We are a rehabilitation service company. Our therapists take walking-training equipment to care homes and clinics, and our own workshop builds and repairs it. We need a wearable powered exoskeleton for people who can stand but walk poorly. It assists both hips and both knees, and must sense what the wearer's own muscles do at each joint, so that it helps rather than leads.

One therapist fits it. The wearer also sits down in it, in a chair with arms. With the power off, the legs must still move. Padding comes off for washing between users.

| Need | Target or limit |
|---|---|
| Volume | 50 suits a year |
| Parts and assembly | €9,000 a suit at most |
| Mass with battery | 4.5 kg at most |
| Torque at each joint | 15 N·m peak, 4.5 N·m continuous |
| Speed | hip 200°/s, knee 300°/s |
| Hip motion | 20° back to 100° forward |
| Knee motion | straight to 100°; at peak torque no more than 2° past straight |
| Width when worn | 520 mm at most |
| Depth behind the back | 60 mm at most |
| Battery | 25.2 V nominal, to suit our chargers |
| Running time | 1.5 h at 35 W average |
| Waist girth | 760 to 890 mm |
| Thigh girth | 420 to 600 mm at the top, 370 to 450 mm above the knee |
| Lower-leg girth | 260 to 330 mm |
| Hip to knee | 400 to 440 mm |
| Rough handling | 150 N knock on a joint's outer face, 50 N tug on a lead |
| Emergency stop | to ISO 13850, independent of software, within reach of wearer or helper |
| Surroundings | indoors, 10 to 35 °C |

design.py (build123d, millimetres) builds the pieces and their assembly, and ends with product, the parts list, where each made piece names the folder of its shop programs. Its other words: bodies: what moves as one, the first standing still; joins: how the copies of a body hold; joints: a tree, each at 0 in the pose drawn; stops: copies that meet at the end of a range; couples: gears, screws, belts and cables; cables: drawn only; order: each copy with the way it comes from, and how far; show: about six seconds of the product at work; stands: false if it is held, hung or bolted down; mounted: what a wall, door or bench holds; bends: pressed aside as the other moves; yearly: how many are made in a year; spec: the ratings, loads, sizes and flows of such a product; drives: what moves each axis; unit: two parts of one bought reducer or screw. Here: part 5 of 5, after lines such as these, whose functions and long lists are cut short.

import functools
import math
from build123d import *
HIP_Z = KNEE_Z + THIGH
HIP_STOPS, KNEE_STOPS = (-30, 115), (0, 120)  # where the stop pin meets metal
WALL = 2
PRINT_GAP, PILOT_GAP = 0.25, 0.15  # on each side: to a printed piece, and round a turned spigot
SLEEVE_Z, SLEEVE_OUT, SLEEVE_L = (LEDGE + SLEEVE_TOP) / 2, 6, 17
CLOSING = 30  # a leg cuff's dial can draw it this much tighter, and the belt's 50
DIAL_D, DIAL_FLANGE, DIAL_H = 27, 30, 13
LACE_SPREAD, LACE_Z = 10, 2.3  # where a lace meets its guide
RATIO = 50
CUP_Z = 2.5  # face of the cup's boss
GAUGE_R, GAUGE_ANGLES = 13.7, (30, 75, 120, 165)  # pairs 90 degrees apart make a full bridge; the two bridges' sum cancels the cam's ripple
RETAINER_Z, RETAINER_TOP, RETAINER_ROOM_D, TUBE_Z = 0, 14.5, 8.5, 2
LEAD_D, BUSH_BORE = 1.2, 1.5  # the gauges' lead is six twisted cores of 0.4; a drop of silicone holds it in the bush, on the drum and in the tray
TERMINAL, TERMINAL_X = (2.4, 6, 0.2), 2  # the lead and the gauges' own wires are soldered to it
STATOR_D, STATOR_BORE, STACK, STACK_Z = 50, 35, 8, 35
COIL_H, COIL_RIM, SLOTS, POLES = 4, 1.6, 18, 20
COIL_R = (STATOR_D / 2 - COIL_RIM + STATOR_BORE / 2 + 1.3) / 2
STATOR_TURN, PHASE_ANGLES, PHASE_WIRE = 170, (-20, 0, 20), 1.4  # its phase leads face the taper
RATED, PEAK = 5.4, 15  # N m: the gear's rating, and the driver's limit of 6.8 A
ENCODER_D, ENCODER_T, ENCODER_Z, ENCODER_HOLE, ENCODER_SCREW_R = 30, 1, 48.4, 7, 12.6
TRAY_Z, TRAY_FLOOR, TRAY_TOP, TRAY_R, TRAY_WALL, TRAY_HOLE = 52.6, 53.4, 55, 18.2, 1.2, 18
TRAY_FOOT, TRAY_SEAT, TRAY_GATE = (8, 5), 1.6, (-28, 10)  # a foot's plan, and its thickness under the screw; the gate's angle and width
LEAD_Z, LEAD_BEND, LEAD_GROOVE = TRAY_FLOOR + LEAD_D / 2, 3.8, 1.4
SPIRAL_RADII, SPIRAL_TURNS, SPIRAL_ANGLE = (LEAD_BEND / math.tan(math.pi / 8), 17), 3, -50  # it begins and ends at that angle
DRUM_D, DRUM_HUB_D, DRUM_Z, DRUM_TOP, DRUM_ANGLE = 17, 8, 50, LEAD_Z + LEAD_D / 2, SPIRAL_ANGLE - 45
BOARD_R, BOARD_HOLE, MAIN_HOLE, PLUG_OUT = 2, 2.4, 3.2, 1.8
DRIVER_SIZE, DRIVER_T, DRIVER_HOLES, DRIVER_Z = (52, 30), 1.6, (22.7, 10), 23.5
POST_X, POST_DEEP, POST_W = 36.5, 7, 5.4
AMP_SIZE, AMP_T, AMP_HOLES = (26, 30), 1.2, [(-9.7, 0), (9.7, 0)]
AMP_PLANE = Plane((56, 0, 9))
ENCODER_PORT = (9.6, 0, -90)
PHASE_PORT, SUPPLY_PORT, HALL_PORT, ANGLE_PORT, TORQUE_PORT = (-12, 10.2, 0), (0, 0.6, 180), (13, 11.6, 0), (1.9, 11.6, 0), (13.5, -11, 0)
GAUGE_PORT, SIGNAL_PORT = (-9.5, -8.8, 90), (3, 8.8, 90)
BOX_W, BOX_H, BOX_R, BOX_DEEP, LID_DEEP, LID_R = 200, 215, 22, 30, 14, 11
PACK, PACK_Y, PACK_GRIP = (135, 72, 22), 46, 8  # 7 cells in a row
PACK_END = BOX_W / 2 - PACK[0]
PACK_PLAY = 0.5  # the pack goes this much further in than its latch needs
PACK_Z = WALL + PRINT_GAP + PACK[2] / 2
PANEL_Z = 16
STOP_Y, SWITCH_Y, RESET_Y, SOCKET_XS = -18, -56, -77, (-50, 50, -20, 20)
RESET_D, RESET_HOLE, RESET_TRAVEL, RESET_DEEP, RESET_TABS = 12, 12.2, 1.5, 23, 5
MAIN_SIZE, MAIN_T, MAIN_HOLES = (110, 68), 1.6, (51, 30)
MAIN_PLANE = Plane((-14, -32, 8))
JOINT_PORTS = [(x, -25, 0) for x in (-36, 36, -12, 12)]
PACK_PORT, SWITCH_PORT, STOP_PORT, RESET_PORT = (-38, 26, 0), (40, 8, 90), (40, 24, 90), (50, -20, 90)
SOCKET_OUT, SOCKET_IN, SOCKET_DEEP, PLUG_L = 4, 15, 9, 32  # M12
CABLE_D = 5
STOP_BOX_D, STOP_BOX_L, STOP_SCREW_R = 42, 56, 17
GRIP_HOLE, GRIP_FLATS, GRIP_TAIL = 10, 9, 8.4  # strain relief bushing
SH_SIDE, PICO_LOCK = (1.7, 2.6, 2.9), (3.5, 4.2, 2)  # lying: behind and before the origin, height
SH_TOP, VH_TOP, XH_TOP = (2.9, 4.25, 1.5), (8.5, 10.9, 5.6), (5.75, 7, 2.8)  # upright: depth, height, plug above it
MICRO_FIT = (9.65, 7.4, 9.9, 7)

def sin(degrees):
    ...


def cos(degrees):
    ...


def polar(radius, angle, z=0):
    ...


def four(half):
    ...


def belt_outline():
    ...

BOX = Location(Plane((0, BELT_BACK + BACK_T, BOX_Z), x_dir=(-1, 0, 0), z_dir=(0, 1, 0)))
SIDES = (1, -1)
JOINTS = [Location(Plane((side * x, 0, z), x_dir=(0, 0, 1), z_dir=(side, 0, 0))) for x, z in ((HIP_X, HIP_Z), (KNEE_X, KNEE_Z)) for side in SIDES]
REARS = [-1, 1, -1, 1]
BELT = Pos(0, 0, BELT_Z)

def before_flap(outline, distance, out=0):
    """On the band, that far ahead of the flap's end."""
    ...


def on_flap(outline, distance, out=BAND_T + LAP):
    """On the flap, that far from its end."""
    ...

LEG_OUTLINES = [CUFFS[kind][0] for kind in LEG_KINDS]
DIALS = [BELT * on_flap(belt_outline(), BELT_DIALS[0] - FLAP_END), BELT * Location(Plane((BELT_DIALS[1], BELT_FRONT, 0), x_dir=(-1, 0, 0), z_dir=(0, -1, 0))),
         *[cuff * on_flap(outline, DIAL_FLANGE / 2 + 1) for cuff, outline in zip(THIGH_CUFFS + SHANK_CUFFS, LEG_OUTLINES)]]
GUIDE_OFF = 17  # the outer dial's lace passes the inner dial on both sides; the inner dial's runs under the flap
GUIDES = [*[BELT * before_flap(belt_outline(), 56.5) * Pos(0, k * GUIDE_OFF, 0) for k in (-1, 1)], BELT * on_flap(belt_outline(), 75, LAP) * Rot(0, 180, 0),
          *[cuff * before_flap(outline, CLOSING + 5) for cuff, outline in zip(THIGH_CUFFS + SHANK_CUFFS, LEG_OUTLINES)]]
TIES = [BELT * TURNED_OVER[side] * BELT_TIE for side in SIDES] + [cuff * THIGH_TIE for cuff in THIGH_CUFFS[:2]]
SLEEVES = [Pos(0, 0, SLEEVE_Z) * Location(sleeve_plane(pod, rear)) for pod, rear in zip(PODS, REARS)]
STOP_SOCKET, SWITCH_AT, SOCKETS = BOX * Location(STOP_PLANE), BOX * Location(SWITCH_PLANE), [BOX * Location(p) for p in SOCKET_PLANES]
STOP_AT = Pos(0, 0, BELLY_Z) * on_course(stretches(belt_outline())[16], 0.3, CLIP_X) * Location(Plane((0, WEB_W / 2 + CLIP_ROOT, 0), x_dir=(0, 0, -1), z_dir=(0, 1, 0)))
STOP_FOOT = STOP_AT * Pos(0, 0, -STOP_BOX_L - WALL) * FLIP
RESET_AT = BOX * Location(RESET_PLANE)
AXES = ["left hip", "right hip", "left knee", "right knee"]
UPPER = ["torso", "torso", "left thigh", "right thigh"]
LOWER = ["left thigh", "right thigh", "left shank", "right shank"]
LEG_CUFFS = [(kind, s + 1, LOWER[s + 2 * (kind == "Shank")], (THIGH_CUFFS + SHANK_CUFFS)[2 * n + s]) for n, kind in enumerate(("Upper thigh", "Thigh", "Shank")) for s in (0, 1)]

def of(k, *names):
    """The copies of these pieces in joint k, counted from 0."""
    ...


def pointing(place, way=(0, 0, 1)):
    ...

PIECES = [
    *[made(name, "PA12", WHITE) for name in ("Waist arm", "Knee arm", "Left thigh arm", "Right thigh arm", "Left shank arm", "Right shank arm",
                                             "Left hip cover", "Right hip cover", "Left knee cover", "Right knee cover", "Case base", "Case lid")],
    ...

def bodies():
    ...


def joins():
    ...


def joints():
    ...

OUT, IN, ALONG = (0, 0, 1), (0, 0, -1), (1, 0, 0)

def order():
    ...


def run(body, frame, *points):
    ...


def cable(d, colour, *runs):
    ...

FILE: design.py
def joint_cables(k):
    joint, body, rear = JOINTS[k], UPPER[k], REARS[k]
    face, top, over = POST_X + DRIVER_T, STACK_Z + STACK + COIL_H, 53.4
    down, mouth = (0, 0, -1), DRIVER_Z + PLUG_OUT
    plug_top = AMP_PLANE.origin.Z + AMP_T + SH_TOP[1] + SH_TOP[2]
    gauge_x = AMP_PLANE.origin.X + GAUGE_PORT[0]
    sh_mouth = mouth + HALL_PORT[1] + SH_SIDE[1]
    found = []
    for n, (angle, colour) in enumerate(zip(PHASE_ANGLES, ("yellow", "blue", "white"))):
        start, y = polar(COIL_R, angle, top), PHASE_PORT[0] - 3 + 2 * n
        found.append(cable(PHASE_WIRE, colour, run(body, joint, (start, OUT), ((start.X + 4.8, start.Y - 1.2 * n, 51.8), (1, -0.3 * n, 0)), ((33.6, 3 * n - 8.6, 49), (1, -0.4 - 0.3 * n, -0.9)),
                                                   ((face + 1.1, y, mouth + PHASE_PORT[1] + PICO_LOCK[1]), down))))
    found.append(cable(1.2, "grey", run(body, joint, (polar(COIL_R, STATOR_TURN, top + 2.5), OUT), ((-21, 8, over), (0, 1, 0)), ((-16, 18, over), (1, 1, 0)), ((0, 24, over), ALONG),
                                        ((16, 18, over), (1, -0.9, 0)), ((27, 9.4, over), (1, -0.3, 0)), ((34, 8.6, 49.4), (1, 0.2, -1)), ((face + 1.5, HALL_PORT[0], sh_mouth), down))))
    found.append(cable(1.5, "green", run(body, joint, ((ENCODER_PORT[0] + SH_SIDE[1] + PLUG_OUT, 0, ENCODER_Z + ENCODER_T + 1.5), ALONG), ((20, 2, 51.4), (1, 0.2, 0.25)), ((27.5, 2.7, over), ALONG),
                                         ((34, 2.9, 49.6), (1, 0, -1)), ((face + 1.5, ANGLE_PORT[0], sh_mouth), down))))
    gauges = joint * Rot(0, 0, GAUGE_ANGLES[0])
    found.append(cable(0.6, "red", run(LOWER[k], gauges, ((GAUGE_R, 0, CUP_Z), (-0.5, 0, -1)), ((9.5, 0, -0.8), (-1, 0, -0.2)), ((5, 0, -1.3), (-1, 0, 0)), ((TERMINAL_X, 0, RETAINER_Z - TERMINAL[2]), (-1, 0, 1)))))
    saddle = [((LEAD_BEND * (1 - cos(a)), 0, LEAD_Z - LEAD_BEND * (1 - sin(a))), (sin(a), 0, cos(a))) for a in (0, 45, 90)]
    groove = [((LEAD_BEND * (1 + sin(a)), LEAD_BEND * (1 - cos(a)), LEAD_Z), polar(1, a)) for a in (45, 90, 135)]
    rise = (SPIRAL_RADII[1] - SPIRAL_RADII[0]) / (360 * SPIRAL_TURNS)
    spiral = [(polar(SPIRAL_RADII[0] + rise * a, SPIRAL_ANGLE + a, LEAD_Z), polar(1, SPIRAL_ANGLE + a + 88)) for a in range(45, 360 * SPIRAL_TURNS + 1, 45)]
    found.append(cable(LEAD_D, "orange", run(LOWER[k], gauges, ((0, 0, RETAINER_Z - TERMINAL[2]), OUT), ((0, 0, TUBE_Z + 2), OUT)), run(LOWER[k], joint * Rot(0, 0, DRUM_ANGLE), *saddle, *groove),
                       run(body, joint, *spiral, (polar(TRAY_R + TRAY_WALL / 2, TRAY_GATE[0], LEAD_Z), polar(1, 32)), ((26, -4.6, LEAD_Z), (1, 0.1, -0.1)), ((35, -4.2, 49.4), (1, -0.1, -0.9)),
                           ((44, -8, 38), (0.4, -0.1, -1)), ((gauge_x, GAUGE_PORT[1], plug_top), down))))
    torque_z = DRIVER_Z + TORQUE_PORT[1]
    found.append(cable(1.2, "violet", run(body, joint, ((AMP_PLANE.origin.X + SIGNAL_PORT[0], SIGNAL_PORT[1], plug_top), OUT), ((55, 11.2, 20.4), (-1, 0.6, 0)), ((50.6, 13.2, 16.6), (-0.4, 0.15, -1)),
                                          ((face + SH_TOP[1] + SH_TOP[2], TORQUE_PORT[0], torque_z), (-1, 0, 0)))))
    for n, colour in enumerate(("red", "black", "white", "blue")):
        y, lane, core = rear * (3 - 2 * n), 1.4 * n, polar(0.9, 45 + 90 * n)
        found.append(cable(1.2, colour, run(body, joint * SLEEVES[k], ((SLEEVE_L, core.Y, SLEEVE_OUT - core.X), (-1, 0, 0)), ((5 + core.X, core.Y, SLEEVE_OUT - core.X), (-1, 0, 0)),
                                            ((core.X, core.Y, 1 - core.X), IN), ((core.X, core.Y, -WALL - PRINT_GAP - 1.5), IN)),
                           run(body, joint, ((52 + lane, rear * 12, 14.5), (0.15, -rear, 0.1)), ((48.5 + lane / 2, y + rear * 0.4, 13.8), (-1, -rear * 0.3, -0.1)), ((43.5, y, 13.4), (-1, 0, 0)),
                               ((face + 1.1, y, DRIVER_Z + SUPPLY_PORT[1] - PICO_LOCK[1] - PLUG_OUT), OUT))))
    return found


def leg_cables(s):
    """From the main unit along the belt to the hip, and in a loop behind the hip and along the thigh to the knee.

    The knee's cable slides in its loops. Its bight under the main unit holds 120 mm: 60 for the hip's full flexion, 50 for a long thigh.
    """
    side, loop = SIDES[s], 8.5
    mirrored = lambda *points: [((side * x, y, HIP_Z + z), (side * u, v, w)) for (x, y, z), (u, v, w) in points]
    plug = lambda n: run("torso", SOCKETS[n], ((0, 0, SOCKET_OUT + PLUG_L), OUT))
    sleeve = lambda k: run(UPPER[k], JOINTS[k] * SLEEVES[k], ((SLEEVE_L, 0, SLEEVE_OUT), (-1, 0, 0)))
    tie = lambda lane: run("torso", TIES[s], ((side * lane, loop, 0), IN))
    return [cable(CABLE_D, "black", plug(s), tie(3), run("torso", Location(), *mirrored(((160, 72, 142), (0.6, -0.6, -0.7)))), sleeve(s)),
            cable(CABLE_D, "black", plug(s + 2), run("torso", Location(), *mirrored(((24, 139, 125), (0.15, 0, -1)), ((54, 140, 88), (1, 0, 0)), ((80, 132, 128), (0.15, -0.1, 1)))), tie(-3),
                  run("torso", Location(), *mirrored(((155, 96, 128), (0.7, 0, -1)), ((178, 102, 45), (-0.1, 0, -1)))),
                  run(LOWER[s], Location(), *mirrored(((139, 82, -70), (-0.25, -0.05, -1)))), run(LOWER[s], TIES[s + 2], ((0, loop, 0), (0, 0, side))),
                  run(LOWER[s], Location(), *mirrored(((146, 64, -250), (0.25, -0.25, -1)))), sleeve(s + 2))]


def case_cables():
    found, board = [], MAIN_PLANE.origin + (0, 0, MAIN_T)
    for x, place in zip(SOCKET_XS, JOINT_PORTS):
        end = board + (*place[:2], MICRO_FIT[2] + MICRO_FIT[3])
        found.append(cable(3, "grey", run("torso", BOX, ((x, SOCKET_IN - BOX_H / 2, PANEL_Z), (0, 1, 0)), (((x + end.X) / 2, -80, 27), ((end.X - x) / 25, 0.5, 1)), ((end.X, end.Y - 10, end.Z + 10.5), (0, 1, 0)), (end, IN))))
    for n, colour in ((-1, "red"), (0, "white"), (1, "black")):  # plus, thermistor, minus
        end = board + (PACK_PORT[0] - 4 * n, PACK_PORT[1], sum(VH_TOP[1:]))
        found.append(cable(2, colour, run("torso", BOX, ((PACK_END - PACK_PLAY - 10, PACK_Y + 6 * n, PACK_Z), (-1, 0, 0)), ((end.X - 7, 28, 22), (0, -1, 0.5)), ((end.X, end.Y + 8, end.Z + 8), (0, -1, 0)), (end, IN))))
    for n in (-1, 1):
        end = board + (SWITCH_PORT[0], SWITCH_PORT[1] + 2 * n, sum(VH_TOP[1:]))
        found.append(cable(2, "red", run("torso", SWITCH_AT, ((0, 3.5 * n, -22), IN)), run("torso", BOX, ((end.X + 9, end.Y - 3, end.Z + 9), (-1, 0.5, 0)), (end, IN))))
        end = board + (RESET_PORT[0], RESET_PORT[1] + 1.25 * n, sum(XH_TOP[1:]))
        found.append(cable(1.3, "blue", run("torso", RESET_AT, ((RESET_TABS / 2 * n, 0, -RESET_DEEP), IN)), run("torso", BOX, ((end.X + 8, end.Y - 3, end.Z + 7), (-1, 0.6, 0)), (end, IN))))
    end = board + (*STOP_PORT[:2], sum(XH_TOP[1:]))
    found.append(cable(3, "grey", run("torso", STOP_SOCKET, ((0, 0, -SOCKET_IN), IN)), run("torso", BOX, ((66, -14, 22), (-1, 0.3, 0.8)), ((end.X + 10, end.Y - 2, end.Z + 11), (-1, 0.2, 0)), (end, IN))))
    return found


def stop_cables():
    """The stop box's lead is coiled, and draws out to 1.2 m; its coils are left off."""
    grip = -STOP_BOX_L - WALL + GRIP_TAIL
    bight = [((x, y, HIP_Z + z), way) for x, y, z, way in ((-168, 136, 285, (0, -0.1, -1)), (-168, 122, 195, (0, -0.3, -1)), (-164, 92, 172, (0.2, -1, 0)))]
    return [cable(CABLE_D, "black", run("torso", STOP_SOCKET, ((0, 0, SOCKET_OUT + PLUG_L), OUT)), run("torso", Location(), *bight), run("torso", STOP_FOOT, ((0, 0, 6), IN), ((0, 0, -GRIP_TAIL), IN))),
            *[cable(1.3, "yellow", run("torso", STOP_AT, ((4.4 * x, 6.65 * y, -34), IN), ((0.8 * x, 0.8 * y, grip), IN))) for x, y in four((1, 1))]]


def laces():
    """Each dial draws its flap and the band together, by the two strands of one lace."""
    found = []
    for k in (-1, 1):
        starts = [Plane(dial).from_local_coords(polar(DIAL_D / 2 - 1.5, 180 - 35 * k, 3.5)) for dial in DIALS]
        over_flap = run("torso", BELT * on_flap(belt_outline(), 0), ((0, k * GUIDE_OFF, 1), (-1, 0.2 * k, -0.1)))
        ends = [run("torso", GUIDES[(1 + k) // 2], ((0, k * LACE_SPREAD, LACE_Z), (-1, 0.15 * k, -0.1))), run("torso", GUIDES[2], ((0, -k * LACE_SPREAD, LACE_Z), (-1, 0, 0)))]
        found += [cable(0.8, "grey", run("torso", Location(), (start, pointing(dial, (-1, spread * k, 0)))), *rest)
                  for dial, start, spread, rest in zip(DIALS, starts, (0.2, 0.05), ((over_flap, ends[0]), ends[1:]))]
        for (_, _, link, cuff), outline, dial, start in zip(LEG_CUFFS, LEG_OUTLINES, DIALS[2:], starts[2:]):
            over_band = [run(link, cuff * before_flap(outline, ahead), ((0, k * spread, out), (-1, 0, 0)))
                         for ahead, spread, out in ((CLOSING / 2, LACE_SPREAD - 0.5, LACE_Z + 1), (CLOSING + 5, LACE_SPREAD, LACE_Z))]
            found.append(cable(0.8, "grey", run(link, Location(), (start, pointing(dial, (-1, 0.1 * k, 0)))), *over_band))
    return found


def stride(left_hip, left_knee, right_hip, right_knee, seconds=0.3):
    return {"move": dict(zip(AXES, (left_hip, right_hip, left_knee, right_knee))), "seconds": seconds, "steady": seconds < 0.4}


GAIT = [(25, 5), (15, 18), (-5, 8), (-15, 35), (12, 62), (30, 30)]  # hip and knee through one stride; the legs are half a stride apart

product = {
    "name": "Wearable walking trainer",
    "yearly": 50,
    "pieces": {name: entry for piece in PIECES for name, entry in piece.items()},
    "bodies": bodies(),
    "joins": joins(),
    "joints": joints(),
    "stops": [{"joint": AXES[k], "at": KNEE_STOPS[0], "between": [of(k, "Stop plate")[0], *of(k, "Stop pin")]} for k in (2, 3)],
    "bends": [[buffer, *of(k, "Stop pin")] for k in range(4) for buffer in of(k, "Stop buffer")],
    "couples": [{"follows": f"{name} rotor", "drive": name, "ratio": -RATIO, "between": of(k, "Wave generator", "Flexspline"), "unit": True} for k, name in enumerate(AXES)],
    "drives": [{"joint": name, "by": of(k, "Stator", "Rotor"), "rated": RATED, "peak": PEAK, "speed": 200 if k < 2 else 300, "brake": False} for k, name in enumerate(AXES)],
    # Pack rail: 25.2 V from the battery, 10 A fuse, through the power switch. Logic rail: 3.3 V, 0.6 A, from the main board's converter.
    # Motor rail: the pack rail behind two relays in series, with a clamp diode for what the motors give back once they are open;
    # 2.5 A at most to each joint, by its own 4 A fuse and cable, with the CAN pair. It is charged through 47 ohm before the last relay closes.
    # Stop circuit, 25.2 V by a 0.5 A fuse and the stop box's lead: one of the button's contacts lies above the first relay's coil, the other below the second's,
    # so that a short between the two pairs blows the fuse. Each contact also clears a latch of its own, which drops the other relay.
    # Only the reset button, by its two wires, sets the latches again; the controller reads both, and after power-on starts only once a press of the stop button has cleared both.
    # In each joint the driver board makes 3.3 V, 0.6 A, and gives the motor's three phases 6.8 A at most, by the bridge's own limit and three leads. It holds the joint to 300 degrees a second.
    # The Hall sensors with the winding's thermistor, the rotor's optical and the output's magnetic encoder (one cable) and the gauges' converter each have a cable to the driver;
    # the gauges' wires end on a terminal in the hub, and their lead runs from there through the guard tube and a flat spiral to the amplifier board.
    # That lead has the joint's only plug of seven ways, so that it can't change places with the converter's cable.
    "cables": [c for k in range(4) for c in joint_cables(k)] + leg_cables(0) + leg_cables(1) + case_cables() + stop_cables() + laces(),
    "order": order(),
    "show": [*[stride(*GAIT[n % 6], *GAIT[(n + 3) % 6]) for n in range(12)], stride(0, 0, 0, 0, 0.4), stride(85, 90, 85, 90, 1.1), stride(0, 0, 0, 0, 1.1)],
    "stands": False,
    "mounted": ["Back pad-1"],
    "spec": {"grams": 4500, "volts": 25.2, "watts": 35, "run_hours": 1.5, "loads": [{"joint": name, "newton_metres": PEAK} for name in AXES]},
}
